**Background**

Schools and hobby clubs want a first project in which pupils build a machine and then see how turning becomes walking. We need a wooden walking cart-pulling robot, supplied as a self-assembly kit: a small figure that walks on two legs and pulls a two-wheeled cart behind it. It is used indoors on dry, level tables, in short runs, and will often be picked up, pressed down and held fast by children.

**Goals**

- Walk straight ahead at 60 mm/s or more on fresh cells. The legs do the pulling; the cart's wheels only follow.
- Keep the walking mechanism in plain view while it runs.
- Start and stop by hand, with no electronics to program.
- Go together with one small cross-head screwdriver and bare hands: no liquid glue, no soldering, and no push above 100 N.
- Survive a hand pressing straight down with 50 N on the middle of the head, or on the middle of the cart, as the robot stands on the table.
- Survive having its legs held fast while switched on.

**Constraints**

- Volume: 20,000 kits a year.
- Supply: 3 V from two AA cells (IEC R6, 14.5 mm diameter, 50.5 mm long), carried on board and bought separately by the user.
- Size at any moment of the walk, over everything that sticks out: at most 190 mm long, 90 mm wide and 145 mm high.
- Mass without cells: at most 110 g.
- Processes and suppliers are open.

## Design

**1. What the brief asks of the drive**

With two 23 g cells the robot weighs about 145 g, or 1.4 N. Three cases size it: walking, a 50 N hand on head or cart, and a stalled motor. Walking is a matter of step length and turning speed; the hand sets nearly every strength.

**2. One motor, two cranks**

One gearmotor per leg would let the legs drift out of step. It would also add 35 g to a 99 g kit, which makes 134 g against a limit of 110. So one gearmotor with a shaft on both sides turns two cranks, half a turn apart.

I buy the common 1:48 TT type, with a steel shaft in place of its nylon one: 90 rpm at 3 V, 0.04 N·m at stall, 0.01 N·m lasting. Laid flat, it would stick out 54 mm from its shaft, beyond a torso 28 mm deep. Upright, it fills the torso and neck, and its top end sits in the hollow head.

**3. Legs that slide on a pin**

A foot needs an oval path. A rocker link at each hip gives one, but costs another link and pivot per side. A slot in the leg does the same: the leg turns on the crank pin, and its slotted top slides on a fixed pin 33 mm above the crank.

- Crank radius 6 mm, heel 49.5 mm below the pin: step = 2 × 6 × (1 + 49.5/33.5) ≈ 30 mm.
- The distance between the two pins runs from 27 to 39 mm. The 22.4 mm slot leaves 4 mm spare at each end.
- 60 mm/s needs 61 rpm. If one foot bore all 1.4 N, lifting it would take 1.4 × 6 = 8 N·mm, inside the lasting torque. I expect about 5 N·mm, to be tested. The motor then turns at 90 × (1 − 5/40) = 79 rpm, and the robot walks at about 78 mm/s.
- A leg 15 mm longer would gain only 5 mm of step and use up the height that is left.

The leg is 14.5 mm wide, so it swings between the shoulder plates with over 2 mm clear each side. A rubber pad under each heel gives grip.

**4. Two short shoulder pins**

One rod through both shoulders would be simplest, but at that height it runs through the motor can. A short pin held in the arm alone would pry at a 2.5 mm sheet. So each pin also bears in a lug on the motor plate, with the leg between. At an estimated 38 N from the leg, with 50 N on its foot, bending is 38 × 11.7 × 4.5 / 16.2 / 0.785 = 157 MPa.

A closed arm would hide the place where the slot slides on this pin. So each arm has a window of 5 × 3.5 mm above its pin and one below, in which the slot's ends come and go. The 7 mm band between them takes 38 × 11.7 / 16.2 = 27 N from the leg along its length, only 2 MPa. On 2.3 mm sheet, an 80 N push to seat the pin bends it with 80 × 5 / 8 / 4.5 = 11 MPa. Thin plywood bears only some 11 MPa across its face grain, so the windows are no wider, and the arm's bore must be eased unless the push, still to be tested, proves lower.

**5. The hand on the head**

The head's middle lies outside the triangle of one foot and two wheels, so the robot tips onto both feet and one wheel. I estimate 28 N on a leg with the feet level. With one foot 12 mm up, the head, 125 mm high, swings 125 × 12 / 45 = 33 mm sideways, past that leg at 22.5 mm, which then takes all 50 N.

- Motor shaft: 50 N × 12.9 mm / 10.4 mm³ = 62 MPa, about where the usual nylon shaft yields, but only a quarter of the 235 MPa at which plain steel does. So the shaft is of steel, 5 g heavier and tapped for M2 machine screws. Crank pin and leg are still to be tested at 50 N.
- Crank pin: its 3 mm journal is half sunk in the pulley. With no help from that seat, the 2 mm root sees 50 × 4.75 / 0.785 = 303 MPa, more than plain steel's 235. Unless the seat is shown to carry enough, the pin must be of harder steel.
- Stall puts 40 / 6 = 6.7 N on a crank pin when the crank stands square to the load. Within about 8° of dead centre, a leg held rigidly could load it with more than the hand's 50 N; that is to be tested.

**6. The cart**

The two-cell holder, 58 × 32 × 14.5 mm with its own knife switch, lies lengthwise over the axle. Across, it would not fit the 56.5 mm between the sides, which the hands set.

The sides lie outside the arms, 61.5 mm over their faces. Each end then adds 0.5 mm play, a 2.5 mm collar and a 6.25 mm hub: 80 mm in all.

With 50 N on the cart, each wheel takes 25 N. With all the end play on one side, the 2 mm axle sees 25 × 8.4 / 0.785 = 267 MPa, so it is hard-drawn wire, which yields above 400 MPa. The floor, on 2.3 mm sheet, sees up to 50 × 56.5 / 4 / 58 = 12 MPa, too much across its face grain. That grain must run from side to side, which the model doesn't lay down yet.

**7. Joints without glue**

All wooden pieces are 2.5 mm plywood. Fine slits make springs of a tab's flanks, so a tab can be 0.1 mm over its slot in length; in thickness the wood itself gives by as much. Sheet varies from 2.3 to 2.7 mm, so each batch is measured and the slot width set to match.

Pins and axle carry knurls, 2.05 mm over the crests, pressed into 1.95 mm bores. Wheel and pulley grip only the last 2 mm, for an estimated 40 to 80 N. A grip along the wheel's whole 5.75 mm would need nearly three times that, beyond the 100 N allowed. Every push ends at a stop, so pupils need no gauge for the running play.

**8. Making, at 20,000 kits a year**

- **Plywood pieces:** laser-cut, which suits the 0.2 mm slits. The arm's three small holes are drilled in a jig.
- **Pulleys and wheels:** moulded in PP. The volume pays for small moulds.
- **Six collars:** moulded in LDPE, soft enough to push on by hand.
- **Crank and shoulder pins:** cold-headed C10C, knurled.
- **Axle:** hard-drawn 23MnB4, pointed and knurled.
- **Heel pads:** die-cut self-adhesive rubber.
- **Bought:** gearmotor, cell holder with switch and leads, two nylon spacers, six 2 × 5 tapping screws, two M2 × 5 machine screws in a bag of their own, tape and eyes.

**9. Wiring**

Two 150 mm leads leave the front of the holder, loop up on the robot's left and enter between shoulder and head. Their stripped ends are twisted through the motor's tabs while the motor lies bare.

**10. Assembly**

1. Press floor and brace between the cart sides. Add axle, collars and wheels; tape on the holder.
2. Twist on the leads, red at the rear. Try the motor with cells: the underside of the shaft must run backwards. Remove the cells.
3. Close the motor plates over shaft and peg. Add back plate, cheeks, front plate, head top and eyes.
4. Press a pin into each pulley. Push the pulleys on with pins opposite and fasten them with the two machine screws.
5. Build each limb: foot, screw and pad on the leg; shoulder pin and collar on the arm; then leg and spacer on the pin.
6. Push each limb home over its crank pin and add the collar.
7. Slide the hands between the shafts, drive four screws, fit the cells and close the switch.

For service, the hand screws, crank collars and arms come off first, then the pulleys. The motor comes out only by opening the torso.

**11. Check against the brief**

| Target | Verdict |
|---|---|
| 60 mm/s | To be tested, also for a straight course; 78 mm/s worked |
| Legs pull, wheels follow | Met |
| Mechanism in view | Partly met: cranks and legs run outside the belly, and the arms' windows show the slots' ends beside the pins; arms and shoulder plates cover the rest of the slots. The buyer has yet to say if that is enough; if not, the arms must be of clear sheet |
| Start and stop by hand | Met: knife switch |
| Screwdriver only, no glue or solder | Met; tape, pads and eyes are self-adhesive |
| Pushes under 100 N | To be tested; 80 N estimated for wheels and pins, without the collar that a wheel drives before it. The push on the tabs is still to be worked out |
| 50 N on head | To be tested, for crank pin and leg, with harder steel if the pin's seat doesn't help enough; the steel shaft bears its 62 MPa |
| 50 N on cart | Met for the axle, 267 of 400 MPa; not shown for the floor, which needs its grain laid across the cart and its tabs tested |
| Legs held fast | Not met: no fuse guards the stalled motor. Still to be tested, for strength near dead centre and for motor heating |
| 20,000 a year | Met by the processes chosen |
| 3 V, two AA on board | Met |
| 190 × 90 × 145 mm | Met: about 170 × 80 × 130 mm at the worst points of the walk |
| 110 g | Met: about 99 g |

Two more weak points stay open:

- Hand and sole screws bite only 2.5 mm; their hold is to be tested by lifting and tugging.
- The leads have no strain relief, so a pull on a loop reaches the motor tab. They need a tie at the neck.

One risk I do not accept, and here the design misses its need: there is no fuse; a stalled motor draws about 1.1 A until someone lifts the switch, 3.3 W of heat in a child's hands. The red lead must get a resettable fuse at the holder that carries the 0.25 A of walking and trips below 1.1 A. Two things have to be worked out:

- Its type, from the walking current as measured. A usual 0.3 A fuse trips at 0.6 A, but can add 2 Ω to the 3 / 1.1 = 2.7 Ω of motor and cells. A stall then draws 3 / 4.7 = 0.64 A, barely enough to trip it, and walking slows by 0.25 × 2 / (3 − 0.25 × 2.7) = 22%, to about 61 mm/s.
- Its cover, as a tripped fuse is too hot for fingers.

**12. An unfused motor**

The model that follows still has the plain red lead, without a fuse. That holds up its release.

design.py (build123d, millimetres) builds the pieces and their assembly, and ends with product, the parts list, where each made piece names the folder of its shop programs. Its other words: bodies: what moves as one, the first standing still; joins: how the copies of a body hold; joints: a tree, each at 0 in the pose drawn; holds_by: the pair that keeps a setting, or hand, or load; flexible: thin and springy; rattles: tumbles in a closed room; stops: copies that meet at the end of a range; loops: pins that close a linkage; rolls: how it runs on the floor; rocks: how it rocks; cables: drawn only; order: each copy with the way it comes from, and how far; show: about six seconds of the product at work; along: threaded on before the wire is fixed; in_place: wound, tied or threaded where it sits; carries: the load of its use; yearly: how many are made in a year; spec: the ratings, loads, sizes and flows of such a product; drives: what moves each axis; tools: tool points with their payload; balances: it walks, flies, swims or balances; tolerances: datums, sizes and fits that matter, by piece. Part 1 of 2:

FILE: design.py
"""Walking cart-pulling robot: a plywood kit in which one gearmotor cranks two slotted legs."""
import math

from build123d import *


# Plywood and its slit tabs
PLY = 2.5
PLY_MEASURED = 2.5  # 2.3 to 2.7, entered for each batch of sheet; it sets the slots' width and nothing else
TAB_GRIP = 0.1  # a tab is this much longer and thicker than its slot
SLOT_W = PLY_MEASURED - TAB_GRIP
SLIT = 0.2
SLIT_DEPTH = 2.3  # into the plate, from the tab's root
SLIT_PITCH = 0.45  # between a tab's two slits, as a share of its length
CORNER_R = 1.5
TAB = 8.5
CHEEK_TAB = 9
CROWN_TAB = 11
FLOOR_TAB = 9.2

# Pins, axle and collars: each is pushed by hand up to a shoulder
WIRE = 2
RUNNING_PLAY = 0.3
RUNNING_HOLE = WIRE + RUNNING_PLAY
KNURL_D = 2.05  # over the rolled crests
KNURL_DEPTH = 0.12  # what the grooves displace makes the crests
KNURL_TEETH = 12
PRESS_HOLE = 1.95  # 0.1 tight on the crests
PRESS_LIMITS = (-0.06, 0.03)  # of the moulded bores: the widest still grips the lowest crests
SLIP_HOLE = 2.1  # wire and crests slide through it
GRIP_L = 2  # wheel and pulley grip only this much of a tip, and go on with 40 to 80 N
WIRE_CHAMFER = 0.3
EDGE_BREAK = 0.1
PIN_L = 16
JOURNAL_D, JOURNAL_L = 3, 6  # the crank pin's middle carries the leg; one shoulder stops in the pulley, the other stops the collar
JOURNAL_PLAY = 0.06  # at the mouth of its seat in the pulley; the draft closes it
PIN_END_L = (PIN_L - JOURNAL_L) / 2
TRACK = 80  # over the wheels' hubs
HUB_LIP = 0.5  # the axle's end stops on it
AXLE_L = TRACK - 2 * HUB_LIP
COLLAR_D = 5
COLLAR_L = 2.5
LEAD_IN = 0.3
END_PLAY = 0.3  # left by the shoulders
AXLE_PLAY = 0.5  # between each collar and the cart: the wheels run free on the thickest sheet

# Pan head screws of one size: tapping ones for hands and soles, whose blunt end lies flush in the hand, and M2 machine ones for the steel shaft
SCREW_D, SCREW_L, SCREW_PITCH = 2, 5, 0.6
SCREW_HEAD_D, SCREW_HEAD_H = 3.5, 1.4
SCREW_RECESS = (2.2, 0.55, 0.9)  # span, width and depth of the cross
SCREW_CLEAR = 2.3
SCREW_PILOT = 1.5
SHAFT_SCREW_PITCH = 0.4
SHAFT_SCREW_CORE = SCREW_D - SHAFT_SCREW_PITCH  # drilled for the M2 thread

# TT gearmotor 1:48, upright, its shaft along y, to the catalogue's sizes
GEARBOX_W, GEARBOX_T, GEARBOX_L = 22.5, 18.8, 37
GEARBOX_NOSE = 11.2  # below the shaft
GEARBOX_R = 4.5
GEARBOX_LUG = (5.4, 2.6, 5)
GEARBOX_HOLE, GEARBOX_HOLE_PITCH, GEARBOX_HOLE_Z = 3, 17.5, 20.5
SHAFT_D, SHAFT_FLATS, SHAFT_L = 5.4, 3.7, 36.8
PEG_D, PEG_H, PEG_Z = 4, 2, 11
CRADLE_T, CRADLE_TOP = 17.2, 37
HOOK_Z, HOOK_H = 31, 2
SEAM = 0.3
BEARING_PLAY = 0.1
CASE_R = 1
CAN_D, CAN_FLATS, CAN_TOP = 20.2, 15.1, 45
CAP_H, CAP_BOSS_D, CAP_BOSS_H = 5, 9.5, 3
STRAP_W, STRAP_T, STRAP_R = 9.5, 0.8, 3
TERMINAL_X, TERMINAL_Z, TERMINAL_OUT, TERMINAL_W = 6.2, 46.5, 10, 2
GEARBOX_TOP = GEARBOX_L - GEARBOX_NOSE

# Torso: x forward, y to the left, heights from the crank axis
MOTOR_PLAY = 0.3  # the plates shut the TT gearmotor in, and take its torque
TORSO_ROOM = GEARBOX_W + MOTOR_PLAY  # between front and back plate
MOTOR_ROOM = GEARBOX_T + MOTOR_PLAY  # between the motor plates
BELLY_W = 31
BELLY_BOTTOM = -10.4
BELLY_TABS = (-1, 18)
SHOULDER_W = 51.5
SHOULDER_H = 19
SHOULDER_Z = 33
NECK_W = 21
JAW_Z = 47.5
JAW_RISE = 1.5
JAW_R = 2.5
HEAD_W = 36
HEAD_TOP = 68.5
CHEEK_H = 20
CHEEK_Y = 13.75
LID_L = 33.5
MOTOR_PLATE_TOP = 24.5
SHAFT_HOLE = 9  # the pulley's hub turns free in it
PIN_LUG_R = 3  # the motor plate's lug bears the shoulder pin's inner end
PEG_HOLE = PEG_D + MOTOR_PLAY
SHOULDER_LOW = SHOULDER_Z - SHOULDER_H / 2
SHOULDER_TOP = SHOULDER_Z + SHOULDER_H / 2
CHEEK_Z = HEAD_TOP - CHEEK_H / 2
BODY_X = (TORSO_ROOM + PLY) / 2
MOTOR_PLATE_Y = (MOTOR_ROOM + PLY) / 2

# Arms
SHOULDER_L = 33.5
ARM_ROOT = (-11.2, 5.2)  # back and front edge under the shoulder
ELBOW_Z = (6.2, 2.3)  # outer and inner corner
ELBOW_R = 3
FOREARM_W = 14
ELBOW_X = -16.7  # the elbow clears the crank pin's collar
HAND_X, HAND_Z = -15.7, -17
HAND_SCREW_PITCH = 7.5
ARM_Y = (SHOULDER_W + PLY) / 2
ARM_WINDOW = (5, 3.5)  # above and below the shoulder pin, to show the leg's slot
ARM_BAND = 7  # the wood between them bears the pin

# Legs and feet, from the crank pin
CRANK_R = 6
LEG_W = 14.5
LEG_TOP = 46.5
LEG_DROP = 45
LEG_R = 2
GUIDE_L = 22.4  # the shoulder pin travels 12
ANKLE_W = 21
ANKLE_H = 11.3
ANKLE_TAB = 7.8
NOTCH_W = 1.3
NOTCH_H = 3
TOE_X, TOE_R = 13, 9.2
HEEL_X, HEEL_R = -7, 7.6
PAD_D = 11
PAD_T = 2
PAD_X = -7.8
LEG_GAP = 2  # to the arm and the ends of the hand's screws; the leg runs on the pulley's lobes
LEG_Y = SHOULDER_W / 2 - LEG_GAP - PLY / 2
LEG_OUT = LEG_Y + PLY / 2 + END_PLAY  # the crank pin's collar keeps the leg inside this
ANKLE_TAB_X = (ANKLE_W - ANKLE_TAB) / 2
PIN_Y = LEG_OUT + PIN_END_L - PIN_L

# Shoulder pins: two, as the motor stands between them; each bears in the arm and the motor plate, with the leg between
SHOULDER_PIN_Y = MOTOR_ROOM / 2
SHOULDER_PIN_L = 24.5
FLANGE_D = 3.4  # it stops on the arm's inner face, and the collar on the outer one
FLANGE_T = 1.5  # the leg runs free between flange and spacer on the thickest sheet
FLANGE_TO = SHOULDER_W / 2 - SHOULDER_PIN_Y
FLANGE_FROM = FLANGE_TO - FLANGE_T
SPACER_D, SPACER_BORE, SPACER_L, SPACER_EDGE = 4, 2.2, 9, 0.2  # M2 round spacer, between motor plate and leg

# Crank pulley: z outward from the back of its hub
SOCKET_L = 8
SOCKET_GRIP = 0.05  # tight across the flats: a push fit of about 50 N
SOCKET_MOUTH = 3  # only this much has draft, and opens to the shaft's size
PULLEY_Y = SHAFT_L / 2 - SOCKET_L
PULLEY_D = 21.4
PULLEY_LIP_D = 20
GROOVE_D = 19.2
PULLEY_FACE_D = 18.4
PULLEY_FACE_R = 1.4
PULLEY_BACK = 5.8
PULLEY_FLANGE = 0.9
PULLEY_FACE = 9.6
PULLEY_WEB = 1.6  # over the two pockets in its back
PULLEY_HUB_D = 8
PIN_BOSS_D, PIN_RIB_W = 5, 3.5
LOBE_D = 13  # the crank pin's seat and the hole opposite notch its edge
LOBE_H = 1
WINDOW_ANGLE = -55
WINDOW_SPAN = 56
WINDOW_R = (3.5, 7.4)
WINDOW_CORNER = 1.6
SPARE_HOLE_R, SPARE_HOLE_ANGLE = 4.4, 55  # unused holes, too wide to grip the pin
SCREW_SEAT = 1  # between the shaft's end and the screw's head
DRAFT = 1

# Cart: x forward from between the hand screws, heights from the middle of the shaft
CART_TILT = 1.8
BAR_H = 9.5
BAR_FRONT, BAR_REAR = 16.5, -116.5
RAIL_X = -66
RAIL_L = 57
RAIL_H = 5.4
RAIL_TOP = 19
POST_W = 3.6
WINDOW_W = 10.2
WINDOWS = 3
AXLE_X, AXLE_Z = -70.3, -9
LUG_W = 13.8
LUG_BOTTOM = -14.2
LUG_R = 2.5
PROP_X = -35.9
PROP_W = 9.3
PROP_BOTTOM = -19.7
BRACE_TAB_Z = -7.3
BRACE_LEG_W = 11
BRACE_ARCH = -5.2
FLOOR_TAB_PITCH = 42
FLOOR_L = 2 * (PROP_X - PLY / 2 - AXLE_X)
CART_W = SHOULDER_W + 2 * PLY  # between the sides
SIDE_Y = (CART_W + PLY) / 2

# Wheel: z outward from the middle of its rim
WHEEL_D = 42
RIM_BORE = 31
RIM_W = 4
RIM_R = 1.4
RIM_BLEND = 0.8  # the spokes rise into the rim
BLEND_R = 0.6
SPOKES = 6
SPOKE_T = 2.8
SPOKE_W = (4.2, 3.4, 5.6)  # at the hub, the waist and the rim
SPOKE_WAIST_R = 7
WHEEL_HUB_D = 5.6
WHEEL_HUB_OUT = 2.6
WHEEL_Y = TRACK / 2 - WHEEL_HUB_OUT
AXLE_COLLAR_Y = SIDE_Y + PLY / 2 + AXLE_PLAY
WHEEL_HUB_IN = WHEEL_Y - AXLE_COLLAR_Y - COLLAR_L  # the hub pushes the collar to its place
WHEEL_ANGLE = -2

# Knurls, from a wire's end: under all that is pressed on, and nowhere that plywood runs
PIN_KNURLS = ((0, PIN_END_L - 2 * LEAD_IN), (PIN_L - PIN_END_L + 2 * LEAD_IN, PIN_L))  # both ends are alike
SHOULDER_KNURLS = ((FLANGE_TO + 2 * LEAD_IN, FLANGE_TO + PLY + COLLAR_L),)
AXLE_KNURLS = ((0, AXLE_L / 2 - AXLE_COLLAR_Y), (AXLE_L / 2 + AXLE_COLLAR_Y, AXLE_L))

# Holder for two AA cells (IEC R6), from the middle of its underside; the kit comes without cells
HOLDER_L, HOLDER_W, HOLDER_H, HOLDER_R = 58, 32, 14.5, 3
HOLDER_X = AXLE_X
HOLDER_EDGE_R = 0.5
HOLDER_END, HOLDER_WALL, HOLDER_SIDE_H = 1.6, 1, 7.8
CELL_D, CELL_PITCH = 14.5, 15
CELL_Z = HOLDER_WALL + CELL_D / 2
CLIP_L, CLIP_PITCH, CLIP_TOP, CLIP_R = 13, 26, 13.4, 2
LEAD_WINDOW = (7, 3.6)
HOLDER_HOLE, HOLDER_HOLE_PITCH = 3.7, 37
EYELET_D, EYELET_BORE, EYELET_HEAD_D, EYELET_STAR_D = 2.6, 1.8, 4, 6
EYELET_RECESS_D, EYELET_RECESS = 7.6, 0.5
CONTACT_T = 0.4
TAG_L, TAG_ANGLE = 7.5, 40
SPRING_D, SPRING_TIP_D, SPRING_WIRE, SPRING_L, SPRING_TURNS = 7.4, 5.4, 0.5, 10, 4
SPRING_PINCH = 0.1  # its first turn presses on the blade, or on the tag
BLADE_L, BLADE_W, BLADE_EYE_D = 24.5, 6.2, 7.6
BEAD_L, BEAD_W = 15, 1.6
BLADE_ANGLE = 22  # above level; it shuts by sliding under the right spring, down to the eyelet
BLADE_SHUT = math.degrees(math.asin((BLADE_W + EYELET_D) / 2 / CELL_PITCH))
WALL_TOP = Vector((HOLDER_W - CELL_PITCH) / 2 - HOLDER_WALL, CELL_Z - HOLDER_SIDE_H)  # beside and below the blade's rivet
BLADE_OVER = 180 - math.degrees(math.asin(BLADE_W / 2 / WALL_TOP.length) - math.atan2(WALL_TOP.Y, WALL_TOP.X))  # thrown right over, onto that wall
BLADE_OPEN = 50
TAPE = (40, 20, 1)

# Leads: the stripped end of each goes through a motor terminal's eye and is twisted round itself
LEAD_D, CORE_D = 1.3, 0.5
TWIST_L, TWIST_PITCH, TWIST_R = 7, 3, 0.28
TWIST_LOOP_X, TWIST_LOOP_R = 0.7, 0.55  # drawn tight against the eye
TWIST_ANGLE = 40  # outward from straight aft
RED_LOOP = ((-48, 1, -8), (-45, 7, 2), (-49, 13, 16), (-52, 20, 28), (-51, 29, 37), (-40, 31, 42), (-24, 23, 46))  # beside the torso
BLACK_LOOP = ((-48, 5, -8), (-41, 12, 2), (-38, 17, 16), (-34, 20, 30), (-25, 19, 40), (-14, 16, 44), (-6, 16, 45.3))  # 4 mm inside the leg

# Wobbling eyes
EYE_D, EYE_PITCH, EYE_Z, EYE_BACK = 18, 18.3, 58.7, 0.5
DOME_D, DOME_H, DOME_WALL = 16, 3.6, 0.25
PUPIL_D, PUPIL_T, PUPIL_DROP = 10, 0.4, 2.5


def polar(radius, angle):
    return radius * math.cos(math.radians(angle)), radius * math.sin(math.radians(angle))


def outline(*corners):
    """A polygon of corners (x, y) or (x, y, radius)."""
    with BuildSketch() as shape:
        Polygon(*[corner[:2] for corner in corners], align=None)
        for x, y, radius in (corner for corner in corners if len(corner) == 3):
            fillet(shape.vertices().sort_by_distance((x, y, 0))[0], radius)
    return shape.sketch


def symmetric(*corners):
    """The outline whose right half has these corners, from the bottom up."""
    return outline(*corners, *[(-x, *rest) for x, *rest in reversed(corners)])


def tab(length):
    """A tab that stands along +y on an edge through the origin."""
    with BuildSketch() as shape:
        Rectangle(length, PLY, align=(Align.CENTER, Align.MIN))
    return shape.sketch


def slits(length):
    """Two L-shaped cuts that make springs of a tab's flanks."""
    with BuildSketch() as shape:
        with Locations((SLIT_PITCH * length / 2 - SLIT / 2, -SLIT_DEPTH)):
            Rectangle(SLIT, SLIT_DEPTH + PLY, align=Align.MIN)
            Rectangle((1 - SLIT_PITCH) * length / 2, SLIT, align=Align.MIN)
        mirror(about=Plane.YZ)
    return shape.sketch


def slot(length):
    """The slot, along x, that grips a tab of this length."""
    with BuildSketch() as shape:
        Rectangle(length - TAB_GRIP, SLOT_W)
    return shape.sketch


def both_edges(width, heights):
    """Places for tabs on the right and left edge of a plate."""
    return [Location((side * width / 2, height), -90 * side) for side in (1, -1) for height in heights]


def make_body_plate():
    # The back plate is the same as the front one
    with BuildPart() as plate:
        with BuildSketch():
            add(symmetric((BELLY_W / 2, BELLY_BOTTOM, CORNER_R), (BELLY_W / 2, SHOULDER_LOW), (SHOULDER_W / 2, SHOULDER_LOW),
                          (SHOULDER_W / 2, SHOULDER_TOP), (NECK_W / 2, SHOULDER_TOP), (NECK_W / 2, JAW_Z),
                          (HEAD_W / 2, JAW_Z + JAW_RISE, JAW_R), (HEAD_W / 2, HEAD_TOP)))
            with Locations(*both_edges(SHOULDER_W, [SHOULDER_Z])):
                add(tab(TAB))
                add(slits(TAB), mode=Mode.SUBTRACT)
            with Locations((0, HEAD_TOP)):
                add(tab(CROWN_TAB))
                add(slits(CROWN_TAB), mode=Mode.SUBTRACT)
            with Locations(*both_edges(2 * MOTOR_PLATE_Y, BELLY_TABS)):
                add(slot(TAB), mode=Mode.SUBTRACT)
            with Locations(*both_edges(2 * CHEEK_Y, [CHEEK_Z])):
                add(slot(CHEEK_TAB), mode=Mode.SUBTRACT)
        extrude(amount=PLY / 2, both=True)
    return plate.part


def make_motor_plate():
    with BuildPart() as plate:
        with BuildSketch():
            add(symmetric((TORSO_ROOM / 2, BELLY_BOTTOM), (TORSO_ROOM / 2, MOTOR_PLATE_TOP), (PIN_LUG_R, MOTOR_PLATE_TOP, CORNER_R), (PIN_LUG_R, SHOULDER_Z)))
            with Locations((0, SHOULDER_Z)):
                Circle(PIN_LUG_R)
                Circle(SLIP_HOLE / 2, mode=Mode.SUBTRACT)
            with Locations(*both_edges(TORSO_ROOM, BELLY_TABS)):
                add(tab(TAB))
                add(slits(TAB), mode=Mode.SUBTRACT)
            Circle(SHAFT_HOLE / 2, mode=Mode.SUBTRACT)
            with Locations((0, PEG_Z)):  # the TT gearmotor's locating peg
                Circle(PEG_HOLE / 2, mode=Mode.SUBTRACT)
        extrude(amount=PLY / 2, both=True)
    return plate.part


def make_cheek():
    with BuildPart() as cheek:
        with BuildSketch():
            Rectangle(TORSO_ROOM, CHEEK_H)
            with Locations(*both_edges(TORSO_ROOM, [0])):
                add(tab(CHEEK_TAB))
                add(slits(CHEEK_TAB), mode=Mode.SUBTRACT)
        extrude(amount=PLY / 2, both=True)
    return cheek.part


def make_head_top():
    with BuildPart() as lid:
        with BuildSketch():
            RectangleRounded(LID_L, HEAD_W, CORNER_R)
            with Locations(*both_edges(2 * BODY_X, [0])):
                add(slot(CROWN_TAB), mode=Mode.SUBTRACT)
        extrude(amount=PLY / 2, both=True)
    return lid.part


def make_arm():
    half = FOREARM_W / 2
    with BuildPart() as arm:
        with BuildSketch():
            with Locations((0, SHOULDER_Z)):
                RectangleRounded(SHOULDER_L, SHOULDER_H, CORNER_R)
            add(outline((HAND_X - half, HAND_Z), (HAND_X + half, HAND_Z), (ELBOW_X + half, ELBOW_Z[1], ELBOW_R), (ARM_ROOT[1], SHOULDER_LOW),
                        (ARM_ROOT[0], SHOULDER_LOW), (ELBOW_X - half, ELBOW_Z[0], ELBOW_R)))
            with Locations((HAND_X, HAND_Z)):
                Circle(half)
            with Locations(Location((HAND_X, HAND_Z), -CART_TILT)):
                with GridLocations(HAND_SCREW_PITCH, 0, 2, 1):
                    Circle(SCREW_PILOT / 2, mode=Mode.SUBTRACT)
            with Locations(*both_edges(2 * BODY_X, [SHOULDER_Z])):
                add(slot(TAB), mode=Mode.SUBTRACT)
            with Locations((0, SHOULDER_Z)):
                Circle(PRESS_HOLE / 2, mode=Mode.SUBTRACT)
                with GridLocations(0, ARM_BAND + ARM_WINDOW[1], 1, 2):
                    RectangleRounded(*ARM_WINDOW, CORNER_R / 2, mode=Mode.SUBTRACT)
        extrude(amount=PLY / 2, both=True)
    return arm.part


def make_leg():
    ankle_top = ANKLE_H - LEG_DROP
    with BuildPart() as leg:
        with BuildSketch():
            add(symmetric((ANKLE_W / 2, -LEG_DROP), (ANKLE_W / 2, ankle_top, LEG_R), (LEG_W / 2, ankle_top), (LEG_W / 2, LEG_TOP, LEG_R)))
            with Locations(*[Location((side * ANKLE_TAB_X, -LEG_DROP), 180) for side in (1, -1)]):
                add(tab(ANKLE_TAB))
            for side in (1, -1):  # three equal fingers to a tab; the inner slit turns toward the notch
                with Locations((side * ANKLE_TAB_X, SLIT_DEPTH - LEG_DROP)):
                    with GridLocations(ANKLE_TAB / 3, 0, 2, 1):
                        Rectangle(SLIT, SLIT_DEPTH + PLY, align=(Align.CENTER, Align.MAX), mode=Mode.SUBTRACT)
                    with Locations((-side * ANKLE_TAB / 4, 0)):
                        Rectangle(ANKLE_TAB / 6, SLIT, align=(Align.CENTER, Align.MAX), mode=Mode.SUBTRACT)
            with Locations((0, -LEG_DROP)):  # the sole screw bites into this notch
                Rectangle(NOTCH_W, NOTCH_H, align=(Align.CENTER, Align.MIN), mode=Mode.SUBTRACT)
            Circle((JOURNAL_D + RUNNING_PLAY) / 2, mode=Mode.SUBTRACT)
            with Locations((0, SHOULDER_Z)):
                SlotOverall(GUIDE_L, RUNNING_HOLE, rotation=90, mode=Mode.SUBTRACT)
        extrude(amount=PLY / 2, both=True)
    return leg.part


def make_foot():
    flank = 90 + math.degrees(math.asin((TOE_R - HEEL_R) / (TOE_X - HEEL_X)))
    toe, heel = Vector(TOE_X, 0) + polar(TOE_R, flank), Vector(HEEL_X, 0) + polar(HEEL_R, flank)
    with BuildPart() as foot:
        with BuildSketch():
            with BuildLine():
                ThreePointArc((toe.X, -toe.Y), (TOE_X + TOE_R, 0), toe)
                Line(toe, heel)
                ThreePointArc(heel, (HEEL_X - HEEL_R, 0), (heel.X, -heel.Y))
                Line((heel.X, -heel.Y), (toe.X, -toe.Y))
            make_face()
            with GridLocations(2 * ANKLE_TAB_X, 0, 2, 1):
                add(slot(ANKLE_TAB), mode=Mode.SUBTRACT)
            Circle(SCREW_CLEAR / 2, mode=Mode.SUBTRACT)
        extrude(amount=PLY / 2, both=True)
    return foot.part


def make_cart_side():
    window_h = RAIL_TOP - RAIL_H - BAR_H / 2
    nose = BAR_FRONT - BAR_H / 2
    with BuildPart() as side:
        with BuildSketch():
            add(outline((BAR_REAR, -BAR_H / 2, CORNER_R), (nose, -BAR_H / 2), (nose, BAR_H / 2), (BAR_REAR, BAR_H / 2, CORNER_R)))
            with Locations((nose, 0)):
                Circle(BAR_H / 2)
            with Locations((RAIL_X, RAIL_TOP - RAIL_H / 2)):
                RectangleRounded(RAIL_L, RAIL_H, CORNER_R / 2)
            with Locations((RAIL_X, BAR_H / 2 + window_h / 2)):
                with GridLocations(WINDOW_W + POST_W, 0, WINDOWS + 1, 1):
                    Rectangle(POST_W, window_h)
            with Locations((PROP_X, 0)):
                add(symmetric((PROP_W / 2, PROP_BOTTOM, CORNER_R), (PROP_W / 2, 0)))
            with Locations((AXLE_X, 0)):
                add(symmetric((LUG_W / 2, LUG_BOTTOM, LUG_R), (LUG_W / 2, 0)))
                with GridLocations(FLOOR_TAB_PITCH, 0, 2, 1):
                    add(slot(FLOOR_TAB), mode=Mode.SUBTRACT)
            with Locations(Location((PROP_X, BRACE_TAB_Z), 90)):
                add(slot(TAB), mode=Mode.SUBTRACT)
            with Locations((AXLE_X, AXLE_Z)):
                Circle(RUNNING_HOLE / 2, mode=Mode.SUBTRACT)
            with GridLocations(HAND_SCREW_PITCH, 0, 2, 1):
                Circle(SCREW_CLEAR / 2, mode=Mode.SUBTRACT)
        extrude(amount=PLY / 2, both=True)
    return side.part


def make_cart_floor():
    with BuildPart() as floor:
        with BuildSketch():
            Rectangle(FLOOR_L, CART_W)
            with Locations(*[Location((end * FLOOR_TAB_PITCH / 2, side * CART_W / 2), 90 - 90 * side) for end in (1, -1) for side in (1, -1)]):
                add(tab(FLOOR_TAB))
                add(slits(FLOOR_TAB), mode=Mode.SUBTRACT)
        extrude(amount=PLY / 2, both=True)
    return floor.part


def make_cart_brace():
    inner = CART_W / 2 - BRACE_LEG_W
    with BuildPart() as brace:
        with BuildSketch():
            add(symmetric((inner, BRACE_ARCH), (inner, PROP_BOTTOM, CORNER_R), (CART_W / 2, PROP_BOTTOM), (CART_W / 2, BAR_H / 2)))
            with Locations(*both_edges(CART_W, [BRACE_TAB_Z])):
                add(tab(TAB))
                add(slits(TAB), mode=Mode.SUBTRACT)
        extrude(amount=PLY / 2, both=True)
    return brace.part


def shaft_section(grip=0):
    """The TT gearmotor's shaft: 5.4 round, 3.7 across two flats."""
    with BuildSketch() as shape:
        Circle(SHAFT_D / 2)
        Rectangle(2 * SHAFT_D, SHAFT_FLATS - grip, mode=Mode.INTERSECT)
    return shape.sketch


def sector_pair(inner, outer, angle=WINDOW_ANGLE):
    """The two opposite sectors in which the pulley has its windows."""
    with BuildSketch() as shape:
        with PolarLocations(0, 2, angle):
            Polygon((0, 0), polar(2 * outer, -WINDOW_SPAN / 2), polar(2 * outer, WINDOW_SPAN / 2), align=None)
        Circle(outer, mode=Mode.INTERSECT)
        Circle(inner, mode=Mode.SUBTRACT)
    return shape.sketch


def pulley_windows(angle=WINDOW_ANGLE):
    with BuildSketch() as shape:
        add(sector_pair(*WINDOW_R, angle))
        fillet(shape.vertices().filter_by(lambda corner: math.hypot(corner.X, corner.Y) > sum(WINDOW_R) / 2), WINDOW_CORNER)
    return shape.sketch


def window_cores():
    with BuildPart() as cores:
        with BuildSketch(Plane.XY.offset(PULLEY_FACE)):
            add(pulley_windows())
        extrude(amount=PULLEY_BACK - PULLEY_FACE, taper=DRAFT)
    return cores.part


def pin_seat():
    """The crank pin's place in the pulley: a grip on its tip, a guide, and a seat that bears its journal and stops it."""
    grip, guide, seat = PRESS_HOLE / 2, SLIP_HOLE / 2, (JOURNAL_D + JOURNAL_PLAY) / 2
    depth = PULLEY_Y + PULLEY_FACE + LOBE_H - PIN_Y
    with BuildPart() as core:
        with BuildSketch(Plane.XZ.shift_origin((CRANK_R, 0, PIN_Y - PULLEY_Y))):
            add(outline((0, 0), (grip, 0), (grip, GRIP_L), (KNURL_D / 2, GRIP_L + LEAD_IN), (guide, PIN_END_L - LEAD_IN), (guide + LEAD_IN, PIN_END_L),
                        (JOURNAL_D / 2, PIN_END_L), (seat, depth), (0, depth)))
        revolve(axis=Axis((CRANK_R, 0, 0), (0, 0, 1)))
    return core.part


def make_crank_pulley():
    under_web = PULLEY_FACE - PULLEY_WEB
    groove_z = PULLEY_BACK + PULLEY_FLANGE
    lip_z = PULLEY_FACE - PULLEY_FLANGE
    with BuildPart() as pulley:
        with BuildSketch(Plane.XZ):  # grooved disc
            add(outline((0, PULLEY_BACK), (PULLEY_D / 2, PULLEY_BACK), (PULLEY_D / 2, groove_z), (GROOVE_D / 2, (groove_z + lip_z) / 2, BLEND_R),
                        (PULLEY_LIP_D / 2, lip_z), (PULLEY_FACE_D / 2, PULLEY_FACE, PULLEY_FACE_R), (0, PULLEY_FACE)))
        revolve(axis=Axis.Z)
        with BuildSketch(Plane.XY.offset(PULLEY_FACE)):  # raised lobes, with an edge that the leg slides over
            Circle(LOBE_D / 2)
            add(sector_pair(WINDOW_R[0], LOBE_D), mode=Mode.SUBTRACT)
        extrude(amount=LOBE_H, taper=DRAFT)
        chamfer(pulley.faces().sort_by(Axis.Z)[-1].edges(), LEAD_IN)
        add(window_cores(), mode=Mode.SUBTRACT)
        with BuildSketch(Plane.XY.offset(PULLEY_BACK)):  # pockets between the windows
            add(pulley_windows(-WINDOW_ANGLE))
        extrude(amount=under_web - PULLEY_BACK, mode=Mode.SUBTRACT)
        with BuildSketch(Plane.XY.offset(under_web)):  # hub
            Circle(PULLEY_HUB_D / 2)
        extrude(amount=-under_web, taper=DRAFT)
        with BuildSketch(Plane.XY.offset(PULLEY_BACK)):  # boss for the crank pin, ribbed to the hub
            with Locations((CRANK_R, 0)):
                Circle(PIN_BOSS_D / 2)
                Rectangle(CRANK_R, PIN_RIB_W, align=(Align.MAX, Align.CENTER))
        extrude(amount=PIN_Y - PULLEY_Y - PULLEY_BACK, taper=DRAFT)
        with BuildSketch():  # socket for the TT gearmotor's shaft
            add(shaft_section(SOCKET_GRIP))
        extrude(amount=SOCKET_L, mode=Mode.SUBTRACT)
        with BuildSketch(Plane.XY.offset(SOCKET_MOUTH)):
            add(shaft_section(SOCKET_GRIP))
        extrude(amount=-SOCKET_MOUTH, taper=-DRAFT / 2, mode=Mode.SUBTRACT)
        add(pin_seat(), mode=Mode.SUBTRACT)
        with Locations((0, 0, PULLEY_FACE + LOBE_H)):
            CounterBoreHole(SCREW_CLEAR / 2, SCREW_HEAD_D / 2 + LEAD_IN / 2, PULLEY_FACE + LOBE_H - SOCKET_L - SCREW_SEAT)
            with Locations((-CRANK_R, 0)):
                Hole(SLIP_HOLE / 2)
            with PolarLocations(SPARE_HOLE_R, 2, SPARE_HOLE_ANGLE):
                Hole(SLIP_HOLE / 2, PULLEY_WEB)
        chamfer(pulley.faces().sort_by(Axis.Z)[0].inner_wires().edges(), LEAD_IN)
    return pulley.part


def make_wheel():
    hub_w, waist_w, rim_w = SPOKE_W
    hub, bore, tread = WHEEL_HUB_D / 2, RIM_BORE / 2, WHEEL_D / 2
    root, tip = hub / 2, bore + RIM_BLEND
    grip, guide, lip, axle_end = PRESS_HOLE / 2, SLIP_HOLE / 2, WIRE / 2 - WIRE_CHAMFER, WHEEL_HUB_OUT - HUB_LIP
    with BuildPart() as wheel:
        with BuildSketch(Plane.XZ):  # hub, web and rim
            add(outline((0, -WHEEL_HUB_IN), (hub, -WHEEL_HUB_IN), (hub, -SPOKE_T / 2, BLEND_R), (bore - RIM_BLEND, -SPOKE_T / 2, RIM_R),
                        (tip, -RIM_W / 2, RIM_R), (tread, -RIM_W / 2, RIM_R), (tread, RIM_W / 2, RIM_R), (tip, RIM_W / 2, RIM_R),
                        (bore - RIM_BLEND, SPOKE_T / 2, RIM_R), (hub, SPOKE_T / 2, BLEND_R), (hub, WHEEL_HUB_OUT, BLEND_R), (0, WHEEL_HUB_OUT)))
        revolve(axis=Axis.Z)
        with BuildSketch(mode=Mode.PRIVATE) as spoke:
            with BuildLine():
                ThreePointArc((root, -hub_w / 2), (SPOKE_WAIST_R, -waist_w / 2), (tip, -rim_w / 2))
                Line((tip, -rim_w / 2), (tip, rim_w / 2))
                ThreePointArc((tip, rim_w / 2), (SPOKE_WAIST_R, waist_w / 2), (root, hub_w / 2))
                Line((root, hub_w / 2), (root, -hub_w / 2))
            make_face()
        with BuildSketch() as windows:
            Circle(bore)
            Circle(hub, mode=Mode.SUBTRACT)
            with PolarLocations(0, SPOKES):
                add(spoke.sketch, mode=Mode.SUBTRACT)
            fillet(windows.vertices(), BLEND_R / 2)
        extrude(amount=RIM_W, both=True, mode=Mode.SUBTRACT)
        with BuildSketch(Plane.XZ):  # the axle's bore: a guide, a grip, and a lip that stops its chamfer
            add(outline((0, -WHEEL_HUB_IN), (guide, -WHEEL_HUB_IN), (guide, axle_end - GRIP_L - LEAD_IN), (grip, axle_end - GRIP_L),
                        (grip, axle_end - grip + lip), (lip, axle_end), (lip, WHEEL_HUB_OUT), (0, WHEEL_HUB_OUT)))
        revolve(axis=Axis.Z, mode=Mode.SUBTRACT)
        chamfer(wheel.faces().sort_by(Axis.Z)[0].inner_wires().edges(), LEAD_IN)
    return wheel.part


def make_collar():
    with BuildPart() as collar:
        Cylinder(COLLAR_D / 2, COLLAR_L, align=(Align.CENTER, Align.CENTER, Align.MIN))
        fillet(collar.edges().sort_by(Axis.Z)[-1], LEAD_IN)
        Hole(PRESS_HOLE / 2)
        chamfer(collar.edges().filter_by(GeomType.CIRCLE).filter_by(lambda edge: edge.radius < WIRE / 2), LEAD_IN)
    return collar.part


def blank(length, *middle):
    """Half the section (r, z) of a headed pin with chamfered ends and these corners between them."""
    radius, tip = WIRE / 2, WIRE / 2 - WIRE_CHAMFER
    return [(0, 0), (tip, 0), (radius, WIRE_CHAMFER), *middle, (radius, length - WIRE_CHAMFER), (tip, length), (0, length)]


def upset(diameter, start, end, root=0):
    """The corners of a thicker length, with broken edges; root is a cone at each shoulder that beds in a bore's lead-in."""
    corners = [*([(WIRE / 2, -root)] if root else []), (WIRE / 2 + root, 0), (diameter / 2 - EDGE_BREAK, 0), (diameter / 2, EDGE_BREAK)]
    return [*[(r, start + z) for r, z in corners], *[(r, end - z) for r, z in reversed(corners)]]


PIN_BLANK = blank(PIN_L, *upset(JOURNAL_D, PIN_END_L, PIN_L - PIN_END_L, root=(PRESS_HOLE - WIRE) / 2 + LEAD_IN))
SHOULDER_PIN_BLANK = blank(SHOULDER_PIN_L, *upset(FLANGE_D, FLANGE_FROM, FLANGE_TO))
AXLE_BLANK = blank(AXLE_L)


def knurled_wire(section, knurls):
    """A headed blank along z, with a straight knurl rolled up over each (from, to)."""
    length = section[-1][1]
    with BuildPart() as wire:
        with BuildSketch(Plane.XZ):
            add(outline(*section))
        revolve(axis=Axis.Z)
        for start, end in knurls:
            low, high = max(start, WIRE_CHAMFER), min(end, length - WIRE_CHAMFER)
            with BuildSketch(Plane.XY.offset(low)):  # crests
                Circle(KNURL_D / 2)
            extrude(amount=high - low)
            with BuildSketch(Plane.XY.offset(start)):  # grooves
                with PolarLocations(KNURL_D / 2 + KNURL_DEPTH, KNURL_TEETH):
                    RegularPolygon(2 * KNURL_DEPTH, 4)
            extrude(amount=end - start, mode=Mode.SUBTRACT)
    return wire.part


def make_pin():
    return knurled_wire(PIN_BLANK, PIN_KNURLS)


def make_shoulder_pin():
    return knurled_wire(SHOULDER_PIN_BLANK, SHOULDER_KNURLS)


def make_axle():
    return knurled_wire(AXLE_BLANK, AXLE_KNURLS)


def make_spacer():
    with BuildPart() as spacer:
        Cylinder(SPACER_D / 2, SPACER_L, align=(Align.CENTER, Align.CENTER, Align.MIN))
        chamfer(spacer.edges().filter_by(GeomType.CIRCLE), SPACER_EDGE)
        Hole(SPACER_BORE / 2)
    return spacer.part


def make_heel_pad():
    with BuildPart() as pad:
        Cylinder(PAD_D / 2, PAD_T, align=(Align.CENTER, Align.CENTER, Align.MIN))
    return pad.part


def make_screw():
    span, width, depth = SCREW_RECESS
    with BuildPart() as screw:
        with BuildSketch(Plane.XZ):
            add(outline((0, -SCREW_L), (SCREW_D / 2 - LEAD_IN, -SCREW_L), (SCREW_D / 2, LEAD_IN - SCREW_L), (SCREW_D / 2, 0), (SCREW_HEAD_D / 2, 0),
                        (SCREW_HEAD_D / 2, SCREW_HEAD_H, SCREW_HEAD_H / 3), (0, SCREW_HEAD_H)))
        revolve(axis=Axis.Z)
        with BuildSketch(Plane.XY.offset(SCREW_HEAD_H)):
            Rectangle(span, width)
            Rectangle(width, span)
        extrude(amount=-depth, mode=Mode.SUBTRACT)
    return screw.part


def can_section():
    """A 130-size motor: round, with two flats."""
    with BuildSketch() as shape:
        Circle(CAN_D / 2)
        Rectangle(2 * CAN_D, CAN_FLATS, mode=Mode.INTERSECT)
    return shape.sketch


def make_gearbox():
    # The bought gearmotor's gears, armature and brushes are left out
    lug_w, lug_t, lug_l = GEARBOX_LUG
    with BuildPart() as box:
        with BuildSketch(Plane.XZ) as case:
            add(symmetric((GEARBOX_W / 2, -GEARBOX_NOSE, GEARBOX_R), (GEARBOX_W / 2, GEARBOX_TOP)))
        extrude(amount=GEARBOX_T / 2, both=True)
        with BuildSketch(Plane.XZ.offset(-lug_t)):  # seam between the two halves of the case
            add(case.sketch_local)
            add(symmetric((GEARBOX_W / 2 - SEAM, SEAM - GEARBOX_NOSE, GEARBOX_R - SEAM), (GEARBOX_W / 2 - SEAM, GEARBOX_TOP)), mode=Mode.SUBTRACT)
        extrude(amount=SEAM, mode=Mode.SUBTRACT)
        with BuildSketch(Plane.XY.offset(GEARBOX_TOP)):  # cradle for the motor
            Circle(GEARBOX_W / 2)
            Rectangle(2 * GEARBOX_W, CRADLE_T, mode=Mode.INTERSECT)
            add(can_section(), mode=Mode.SUBTRACT)
        extrude(amount=CRADLE_TOP - GEARBOX_TOP)
        with Locations(*[(0, side * (CRADLE_T + STRAP_T) / 2, HOOK_Z) for side in (1, -1)]):  # hooks for the strap
            Box(STRAP_W / 2, STRAP_T, HOOK_H)
        with BuildSketch(Plane.XZ):  # lug
            add(symmetric((lug_w / 2, -GEARBOX_NOSE - lug_l, CASE_R), (lug_w / 2, -GEARBOX_NOSE)))
            with Locations((0, -GEARBOX_NOSE - lug_l / 2)):
                Circle(lug_w / 4, mode=Mode.SUBTRACT)
        extrude(amount=lug_t / 2, both=True)
        with BuildSketch(Plane.XZ.offset(GEARBOX_T / 2)):  # locating peg
            with Locations((0, PEG_Z)):
                Circle(PEG_D / 2)
        extrude(amount=PEG_H)
        with BuildSketch(Plane.XZ):
            Circle((SHAFT_D + BEARING_PLAY) / 2)
            with Locations((0, GEARBOX_HOLE_Z)):
                with GridLocations(GEARBOX_HOLE_PITCH, 0, 2, 1):
                    Circle(GEARBOX_HOLE / 2)
        extrude(amount=GEARBOX_T, both=True, mode=Mode.SUBTRACT)
    return box.part


def make_output_shaft():
    with BuildPart() as shaft:
        with BuildSketch():
            add(shaft_section())
        extrude(amount=SHAFT_L / 2, both=True)
        Cylinder(SHAFT_D / 2, GEARBOX_T + 1)  # round in its bearings
        with Locations((0, 0, SHAFT_L / 2), Location((0, 0, -SHAFT_L / 2), (180, 0, 0))):
            Hole(SHAFT_SCREW_CORE / 2, SCREW_L + 2)
            Hole(SCREW_D / 2, SCREW_L)  # the M2 thread, at its full size
    return shaft.part


def make_motor_can():
    with BuildPart() as can:
        with BuildSketch(Plane.XY.offset(GEARBOX_TOP)):
            add(can_section())
        extrude(amount=CAN_TOP - GEARBOX_TOP)
    return can.part


def terminal_section():
    with BuildSketch() as shape:
        with Locations((0, CAN_FLATS / 4)):
            Rectangle(TERMINAL_W, TERMINAL_OUT - CAN_FLATS / 4, align=(Align.CENTER, Align.MIN))
    return shape.sketch


def make_brush_cap():
    with BuildPart() as cap:
        with BuildSketch(Plane.XY.offset(CAN_TOP)):
            add(can_section())
        extrude(amount=CAP_H)
        fillet(cap.edges().group_by(Axis.Z)[-1], CASE_R)
        with BuildSketch(Plane.XY.offset(CAN_TOP + CAP_H)):  # rear bearing
            Circle(CAP_BOSS_D / 2)
        extrude(amount=CAP_BOSS_H)
        with BuildSketch(Plane.XY.offset(TERMINAL_Z)):
            with GridLocations(2 * TERMINAL_X, 0, 2, 1):
                add(terminal_section())
        extrude(amount=CONTACT_T / 2, both=True, mode=Mode.SUBTRACT)
    return cap.part


def make_motor_terminal():
    with BuildPart() as terminal:
        with BuildSketch():
            add(terminal_section())
            with Locations((0, TERMINAL_OUT - TERMINAL_W / 2)):
                Circle(TERMINAL_W / 4, mode=Mode.SUBTRACT)
        extrude(amount=CONTACT_T / 2, both=True)
    return terminal.part


def make_lead_end():
    """From the middle of a motor terminal's eye: a loop through the eye, and a twist along x up to the insulation."""
    steps, start = 8, TERMINAL_W + CORE_D
    strand = [(TWIST_LOOP_X - x, 0, z) for x, z in (polar(TWIST_LOOP_R, angle) for angle in (45, 90))] + [(start - 2 * CORE_D, 0, TWIST_LOOP_R)]
    strand += [(start + TWIST_PITCH * k / steps, *polar(TWIST_R, 90 + 360 * k / steps)) for k in range(round(steps * (TWIST_L - start) / TWIST_PITCH) + 1)]
    with BuildPart() as end:
        with BuildLine():
            core = Spline(*reversed(strand), (TWIST_LOOP_X - TWIST_LOOP_R, 0, 0), *[(x, -y, -z) for x, y, z in strand])
        with BuildSketch(Plane(core @ 0, z_dir=core % 0)):
            Circle(CORE_D / 2)
        sweep(path=core)
    return end.part


def make_motor_strap():
    top, bottom = CAN_TOP + CAP_H + CAP_BOSS_H, HOOK_Z - 1.5 * HOOK_H
    with BuildPart() as strap:
        with BuildSketch(Plane.YZ):
            add(symmetric((CRADLE_T / 2 + STRAP_T, bottom), (CRADLE_T / 2 + STRAP_T, top + STRAP_T, STRAP_R + STRAP_T)))
            add(symmetric((CRADLE_T / 2, bottom), (CRADLE_T / 2, top, STRAP_R)), mode=Mode.SUBTRACT)
        extrude(amount=STRAP_W / 2, both=True)
        with Locations((0, 0, HOOK_Z)):  # windows that catch the hooks
            Box(STRAP_W / 2, GEARBOX_W, HOOK_H, mode=Mode.SUBTRACT)
    return strap.part


def make_holder_tray():
    inside = HOLDER_L - 2 * HOLDER_END
    with BuildPart() as tray:
        with BuildSketch(Plane.YZ):
            add(symmetric((HOLDER_W / 2, 0, HOLDER_WALL), (HOLDER_W / 2, HOLDER_H, HOLDER_R)))
        extrude(amount=HOLDER_L / 2, both=True)
        fillet(tray.faces().filter_by(Axis.X).edges(), HOLDER_EDGE_R)
        with Locations((0, 0, HOLDER_SIDE_H)):
            Box(inside, HOLDER_W, HOLDER_H, align=(Align.CENTER, Align.CENTER, Align.MIN), mode=Mode.SUBTRACT)
        with Locations((0, 0, HOLDER_WALL)):
            Box(inside, HOLDER_W - 2 * HOLDER_WALL, HOLDER_H, align=(Align.CENTER, Align.CENTER, Align.MIN), mode=Mode.SUBTRACT)
        with BuildPart() as clips:  # four curved clips hold the cells down
            with BuildSketch(Plane.YZ):
                with Locations((0, HOLDER_SIDE_H)):
                    SlotOverall(HOLDER_W, HOLDER_W - CELL_PITCH)
                    SlotOverall(HOLDER_W - 2 * HOLDER_WALL, HOLDER_W - CELL_PITCH - 2 * HOLDER_WALL, mode=Mode.SUBTRACT)
            extrude(amount=inside / 2, both=True)
            with BuildSketch(Plane.XZ):
                with GridLocations(CLIP_PITCH, 0, 2, 1):
                    add(symmetric((CLIP_L / 2, HOLDER_SIDE_H), (CLIP_L / 2, CLIP_TOP, CLIP_R)))
            extrude(amount=HOLDER_W, both=True, mode=Mode.INTERSECT)
        with BuildSketch(Plane.XZ):  # ribs part the cells
            with GridLocations(CLIP_PITCH - CLIP_L / 2, 0, 2, 1):
                add(symmetric((CLIP_L / 3, HOLDER_WALL), (CLIP_L / 3, HOLDER_SIDE_H / 2, CLIP_R)))
        extrude(amount=HOLDER_WALL / 2, both=True)
        with GridLocations(HOLDER_HOLE_PITCH, 0, 2, 1):
            Hole(HOLDER_HOLE / 2)
        with Locations(*[Plane((end * HOLDER_L / 2, side * CELL_PITCH / 2, CELL_Z), z_dir=(end, 0, 0)) for end in (1, -1) for side in (1, -1)]):
            CounterBoreHole(EYELET_D / 2, EYELET_RECESS_D / 2, EYELET_RECESS, HOLDER_END)
        with Locations((HOLDER_L / 2, 0, HOLDER_WALL)):  # window for the leads
            Box(2 * HOLDER_END, *LEAD_WINDOW, align=(Align.CENTER, Align.CENTER, Align.MIN), mode=Mode.SUBTRACT)
    return tray.part


def make_holder_eyelet():
    """From the inside of the end wall, z inward: a head over the contact, and a split star outside."""
    outside = EYELET_RECESS - HOLDER_END
    with BuildPart() as eyelet:
        with BuildSketch(Plane.XY.offset(outside)):
            Circle(EYELET_D / 2)
        extrude(amount=CONTACT_T - outside)
        with BuildSketch(Plane.XY.offset(CONTACT_T)):
            Circle(EYELET_HEAD_D / 2)
        extrude(amount=SPRING_WIRE - SPRING_PINCH)
        with BuildSketch(Plane.XY.offset(CONTACT_T + SPRING_WIRE - SPRING_PINCH)):  # its rim holds a spring's first turn down
            Circle(EYELET_HEAD_D / 2 + SPRING_WIRE)
        extrude(amount=CONTACT_T / 2)
        with BuildSketch(Plane.XY.offset(outside)):
            with PolarLocations(0, 3, 15, 180):
                RectangleRounded(EYELET_STAR_D, EYELET_D / 2, CONTACT_T)
        extrude(amount=-EYELET_RECESS)
        Hole(EYELET_BORE / 2)
    return eyelet.part


def make_holder_tag():
    """The solder tag under a front eyelet; its tail points along x, to the leads' window."""
    with BuildPart() as tag:
        with BuildSketch():
            Circle(SPRING_TIP_D / 2)
            Rectangle(TAG_L, EYELET_BORE, align=(Align.MIN, Align.CENTER))
            Circle(EYELET_D / 2, mode=Mode.SUBTRACT)
        extrude(amount=CONTACT_T)
    return tag.part


def make_holder_spring():
    """A conical coil at its free length; its first turn curls in under the eyelet's rim."""
    start, steps = CONTACT_T - SPRING_PINCH + SPRING_WIRE / 2, 12
    neck = (EYELET_HEAD_D + SPRING_WIRE) / 2
    points = []
    for k in range((SPRING_TURNS + 1) * steps + 1):
        rise = max(k / steps - 1, 0) / SPRING_TURNS
        radius = neck + (SPRING_D / 2 - neck) * (k / steps) ** 4 if k < steps else (SPRING_D + (SPRING_TIP_D - SPRING_D) * rise) / 2
        points.append((*polar(radius, 360 * k / steps), start + SPRING_L * rise))
    with BuildPart() as spring:
        with BuildLine():
            coil = Spline(*points)
        with BuildSketch(Plane(coil @ 0, z_dir=coil % 0)):
            Circle(SPRING_WIRE / 2)
        sweep(path=coil)
    return spring.part


def make_switch_blade():
    with BuildPart() as blade:
        with BuildSketch():
            with Locations((BLADE_L / 2, 0)):
                SlotCenterToCenter(BLADE_L, BLADE_W)
            Circle(BLADE_EYE_D / 2)
            Circle(EYELET_D / 2, mode=Mode.SUBTRACT)
        extrude(amount=CONTACT_T)
        with BuildSketch(Plane.XY.offset(CONTACT_T)):  # stiffening bead
            with Locations((BLADE_L - BEAD_L / 2, -BEAD_W / 2)):
                SlotOverall(BEAD_L, BEAD_W)
        extrude(amount=CONTACT_T / 2, taper=45)
    return blade.part


def make_holder_tape():
    with BuildPart() as tape:
        Box(*TAPE, align=(Align.CENTER, Align.CENTER, Align.MIN))
    return tape.part

def make_eye_back():
    with BuildPart() as back:
        Cylinder(EYE_D / 2, EYE_BACK, align=(Align.CENTER, Align.CENTER, Align.MIN))
    return back.part


def make_eye_dome():
    with BuildPart() as dome:
        with BuildSketch(Plane.XZ):
            Ellipse(DOME_D / 2, DOME_H)
            Rectangle(EYE_D, 2 * DOME_WALL)
            Ellipse(DOME_D / 2 - DOME_WALL, DOME_H - DOME_WALL, mode=Mode.SUBTRACT)
            Rectangle(EYE_D, EYE_D, align=Align.MIN, mode=Mode.INTERSECT)
        revolve(axis=Axis.Z)
    return dome.part


def make_eye_pupil():
    with BuildPart() as pupil:
        Cylinder(PUPIL_D / 2, PUPIL_T, align=(Align.CENTER, Align.CENTER, Align.MIN))
    return pupil.part


SIDES = (-1, 1)
UPRIGHT = Rot(90, 0, 0)  # a plate that stands along the robot
ACROSS = Plane.YZ.location  # a plate that stands across it
CART_ON_TORSO = Pos(HAND_X, 0, HAND_Z) * Rot(0, CART_TILT, 0)


def outward(side):
    """Turns a piece's z axis outward on this side."""
    return Rot(-90 * side, 0, 0)


def leg_on_torso(side, crank=0):
    """The leg hangs on its crank pin, and its slot points at the shoulder pin."""
    x, z = polar(side * CRANK_R, -crank)
    return Pos(x, side * LEG_Y, z) * Rot(0, math.degrees(math.atan2(-x, SHOULDER_Z - z)), 0)


def lean(crank=0):
    """How far the torso leans back when the wheels and the lowest point of the feet are on the floor."""
    axle = (CART_ON_TORSO * Pos(AXLE_X, 0, AXLE_Z)).position
    sole = -LEG_DROP - PLY
    corners = [(TOE_X + TOE_R, 0, sole), (PAD_X - PAD_D / 2, 0, sole - PAD_T), (PAD_X + PAD_D / 2, 0, sole - PAD_T)]
    reaches = [(leg_on_torso(side, crank) * Pos(corner)).position - axle for side in SIDES for corner in corners]
    return max(-math.degrees(math.atan2(r.Z, r.X) + math.asin(WHEEL_D / 2 / math.hypot(r.X, r.Z))) for r in reaches)


LEANING = Rot(0, -lean(), 0)
TORSO = Pos(0, 0, WHEEL_D / 2 - (LEANING * CART_ON_TORSO * Pos(AXLE_X, 0, AXLE_Z)).position.Z) * LEANING
LEGS = {side: TORSO * leg_on_torso(side) for side in SIDES}
CART = TORSO * CART_ON_TORSO
AXLE = CART * Pos(AXLE_X, 0, AXLE_Z)
HOLDER = CART * Pos(HOLDER_X, 0, PLY / 2 + TAPE[2])
CONTACTS = {(end, side): HOLDER * Plane((end * (HOLDER_L / 2 - HOLDER_END), side * CELL_PITCH / 2, CELL_Z), x_dir=(0, -side, 0), z_dir=(-end, 0, 0)).location
            for end in (1, -1) for side in SIDES}
TWISTS = {end: TORSO * Pos(end * TERMINAL_X, TERMINAL_OUT - TERMINAL_W / 2, TERMINAL_Z) * Rot(0, 0, 180 - TWIST_ANGLE) for end in (-1, 1)}
EYES = [TORSO * Pos(BODY_X + PLY / 2, side * EYE_PITCH / 2, EYE_Z) * ACROSS for side in SIDES]


def point(frame, x=0, y=0, z=0):
    return list((frame * Pos(x, y, z)).position)


def way(frame, x=0, y=0, z=0):
    return list(((frame * Pos(x, y, z)).position - frame.position).normalized())


if __name__ == "__main__":
    body_plate, motor_plate, cheek, arm = make_body_plate(), make_motor_plate(), make_cheek(), make_arm()
    leg, foot, heel_pad, cart_side = make_leg(), make_foot(), make_heel_pad(), make_cart_side()
    pulley, wheel, collar, pin = make_crank_pulley(), make_wheel(), make_collar(), make_pin()
    shoulder_pin, spacer, screw, shaft_screw = make_shoulder_pin(), make_spacer(), make_screw(), make_screw()
    terminal, lead_end = make_motor_terminal(), make_lead_end()
    eyelet, tag, spring = make_holder_eyelet(), make_holder_tag(), make_holder_spring()
    eye_back, eye_dome, eye_pupil = make_eye_back(), make_eye_dome(), make_eye_pupil()
    assembly = Compound(children=[
        *[TORSO * Pos(end * BODY_X, 0, 0) * ACROSS * body_plate for end in (-1, 1)],  # Body plate
        *[TORSO * Pos(0, side * MOTOR_PLATE_Y, 0) * UPRIGHT * motor_plate for side in SIDES],  # Motor plate
        *[TORSO * Pos(0, side * CHEEK_Y, CHEEK_Z) * UPRIGHT * cheek for side in SIDES],  # Cheek
        TORSO * Pos(0, 0, HEAD_TOP + PLY / 2) * make_head_top(),  # Head top-1
        *[TORSO * Pos(0, side * ARM_Y, 0) * UPRIGHT * arm for side in SIDES],  # Arm
        *[eye * eye_back for eye in EYES],  # Eye back
        *[eye * Pos(0, 0, EYE_BACK) * eye_dome for eye in EYES],  # Eye dome
        *[eye * Pos(0, -PUPIL_DROP, EYE_BACK) * eye_pupil for eye in EYES],  # Eye pupil
        TORSO * make_gearbox(),  # Gearbox-1
        TORSO * make_motor_can(),  # Motor can-1
        TORSO * make_brush_cap(),  # Motor brush cap-1
        TORSO * make_motor_strap(),  # Motor strap-1
        *[TORSO * Pos(end * TERMINAL_X, 0, TERMINAL_Z) * terminal for end in (-1, 1)],  # Motor terminal
        *[twist * lead_end for twist in TWISTS.values()],  # Lead end
        TORSO * UPRIGHT * make_output_shaft(),  # Output shaft-1
        *[TORSO * outward(side) * Pos(0, 0, PULLEY_Y) * Rot(0, 0, 90 - 90 * side) * pulley for side in SIDES],  # Crank pulley
        *[TORSO * outward(side) * Pos(side * CRANK_R, 0, PIN_Y) * pin for side in SIDES],  # Pin
        *[TORSO * Pos(0, 0, SHOULDER_Z) * outward(side) * Pos(0, 0, SHOULDER_PIN_Y) * shoulder_pin for side in SIDES],  # Shoulder pin
        *[TORSO * Pos(0, 0, SHOULDER_Z) * outward(side) * Pos(0, 0, MOTOR_PLATE_Y + PLY / 2) * spacer for side in SIDES],  # Spacer
        *[TORSO * outward(side) * Pos(side * CRANK_R, 0, LEG_OUT) * collar for side in SIDES],  # Collar
        *[TORSO * Pos(0, 0, SHOULDER_Z) * outward(side) * Pos(0, 0, ARM_Y + PLY / 2) * collar for side in SIDES],  # Collar
        *[AXLE * outward(side) * Pos(0, 0, AXLE_COLLAR_Y) * collar for side in SIDES],  # Collar
        *[TORSO * outward(side) * Pos(0, 0, SHAFT_L / 2 + SCREW_SEAT) * shaft_screw for side in SIDES],  # Shaft screw
        *[LEGS[side] * Pos(0, 0, -LEG_DROP - PLY) * Rot(180, 0, 0) * screw for side in SIDES],  # Screw
        *[LEGS[side] * UPRIGHT * leg for side in SIDES],  # Leg
        *[LEGS[side] * Pos(0, 0, -LEG_DROP - PLY / 2) * foot for side in SIDES],  # Foot
        *[LEGS[side] * Pos(PAD_X, 0, -LEG_DROP - PLY - PAD_T) * heel_pad for side in SIDES],  # Heel pad
        *[CART * Pos(0, side * SIDE_Y, 0) * UPRIGHT * cart_side for side in SIDES],  # Cart side
        CART * Pos(AXLE_X, 0, 0) * make_cart_floor(),  # Cart floor-1
        CART * Pos(PROP_X, 0, 0) * ACROSS * make_cart_brace(),  # Cart brace-1
        *[CART * outward(side) * Pos(end * HAND_SCREW_PITCH / 2, 0, SIDE_Y + PLY / 2) * screw for side in SIDES for end in (-1, 1)],  # Screw
        AXLE * UPRIGHT * Pos(0, 0, -AXLE_L / 2) * make_axle(),  # Axle-1
        *[AXLE * Rot(0, -WHEEL_ANGLE, 0) * outward(side) * Pos(0, 0, WHEEL_Y) * wheel for side in SIDES],  # Wheel
        CART * Pos(HOLDER_X, 0, PLY / 2) * make_holder_tape(),  # Holder tape-1
        HOLDER * make_holder_tray(),  # Cell holder-1
        *[contact * eyelet for contact in CONTACTS.values()],  # Holder eyelet
        *[CONTACTS[1, side] * Rot(0, 0, -TAG_ANGLE * side) * tag for side in SIDES],  # Holder terminal
        *[CONTACTS[end, end] * spring for end in (-1, 1)],  # Holder spring
        CONTACTS[-1, 1] * Rot(0, 0, -BLADE_ANGLE) * make_switch_blade(),  # Switch blade-1
    ])

GEARMOTOR = "TT gear motor 1:48, 3-6 V, 90 rpm at 3 V, steel shaft on both sides, ends tapped M2"
CELL_HOLDER = "battery holder 2 x AA with knife switch, 58 x 32 x 14.5, leads, 3 V"
EYE = "wobbling eye 18 mm, self-adhesive"
WOODEN = ["Body plate", "Motor plate", "Cheek", "Head top", "Arm", "Leg", "Foot", "Cart side", "Cart floor", "Cart brace"]
GEARMOTOR_PARTS = ["Gearbox-1", "Motor can-1", "Motor brush cap-1", "Motor strap-1", "Motor terminal-1", "Motor terminal-2", "Output shaft-1"]
HOLDER_PARTS = ["Cell holder-1", *[f"Holder eyelet-{n}" for n in (1, 2, 3, 4)], "Holder terminal-1", "Holder terminal-2",
                "Holder spring-1", "Holder spring-2", "Switch blade-1"]
PAIR = ((1, -1), (2, 1))  # number of the copy, and its side
FORWARD, UP, ALONG_Y = way(TORSO, x=1), way(TORSO, z=1), [0, 1, 0]


def lead(side, loop):
    """From the holder's terminal on this side, out through its window, round a free loop and up to its stripped end."""
    inward, down = polar(TAG_L, TAG_ANGLE)
    start = [point(HOLDER, x, side * (CELL_PITCH / 2 - inward), CELL_Z - down) for x in (HOLDER_L / 2 - HOLDER_END, HOLDER_L / 2 + 2)]
    spots = [Vector(at) for at in (start[-1], *[point(TORSO, *at) for at in loop], point(TWISTS[side], TWIST_L))]
    return [*[["frame", at, way(HOLDER, x=1)] for at in start],
            *[["frame", list(at), list(((at - before).normalized() + (after - at).normalized()).normalized())] for before, at, after in zip(spots, spots[1:], spots[2:])],
            ["frame", list(spots[-1]), way(TWISTS[side], x=-1)]]


def ground_covered(crank):
    """How far the planted foot has drawn the cart: each half turn is one step."""
    def heel(turned):
        return (Rot(0, -lean(turned), 0) * leg_on_torso(1, turned) * Pos(PAD_X, 0, -LEG_DROP - PLY - PAD_T)).position.X
    steps, rest = divmod(crank, 180)
    return steps * (heel(0) - heel(180)) + heel(0) - heel(rest)


product = {
    "name": "Walking cart-pulling robot",
    "yearly": 20000,
    "pieces": {
        **{name: {"folder": name.lower().replace(" ", "_"), "material": "plywood", "finish": "plywood"} for name in WOODEN},
        "Crank pulley": {"folder": "crank_pulley", "material": "PP", "finish": "#1e96e6 plastic"},
        "Wheel": {"folder": "wheel", "material": "PP", "finish": "white plastic"},
        "Collar": {"folder": "collar", "material": "LDPE", "finish": "#ff6e14 plastic"},
        "Pin": {"folder": "pin", "material": "cold-heading steel C10C", "finish": "nickel"},
        "Shoulder pin": {"folder": "shoulder_pin", "material": "cold-heading steel C10C", "finish": "nickel"},
        "Axle": {"folder": "axle", "material": "bolt steel 23MnB4", "finish": "nickel"},
        "Heel pad": {"folder": "heel_pad", "material": "rubber NR", "finish": "black rubber"},  # self-adhesive
        "Spacer": {"bought": f"round spacer M2 x {SPACER_L}, bore {SPACER_BORE}, outside {SPACER_D}, nylon", "material": "pa6", "finish": "natural white nylon", "grams": 0.09},
        "Screw": {"bought": f"pan head tapping screw {SCREW_D} x {SCREW_L}, blunt end, cross recess", "material": "steel", "finish": "nickel", "grams": 0.2,
                  "threads": [{"male": True, "d": SCREW_D, "pitch": -SCREW_PITCH, "from": [0, 0, 0], "to": [0, 0, -SCREW_L]}]},
        "Shaft screw": {"bought": f"pan head machine screw M{SCREW_D} x {SCREW_L}, head {SCREW_HEAD_D}, cross recess", "material": "steel", "finish": "nickel", "grams": 0.2,
                        "threads": [{"male": True, "d": SCREW_D, "pitch": SHAFT_SCREW_PITCH, "from": [0, 0, 0], "to": [0, 0, -SCREW_L]}]},
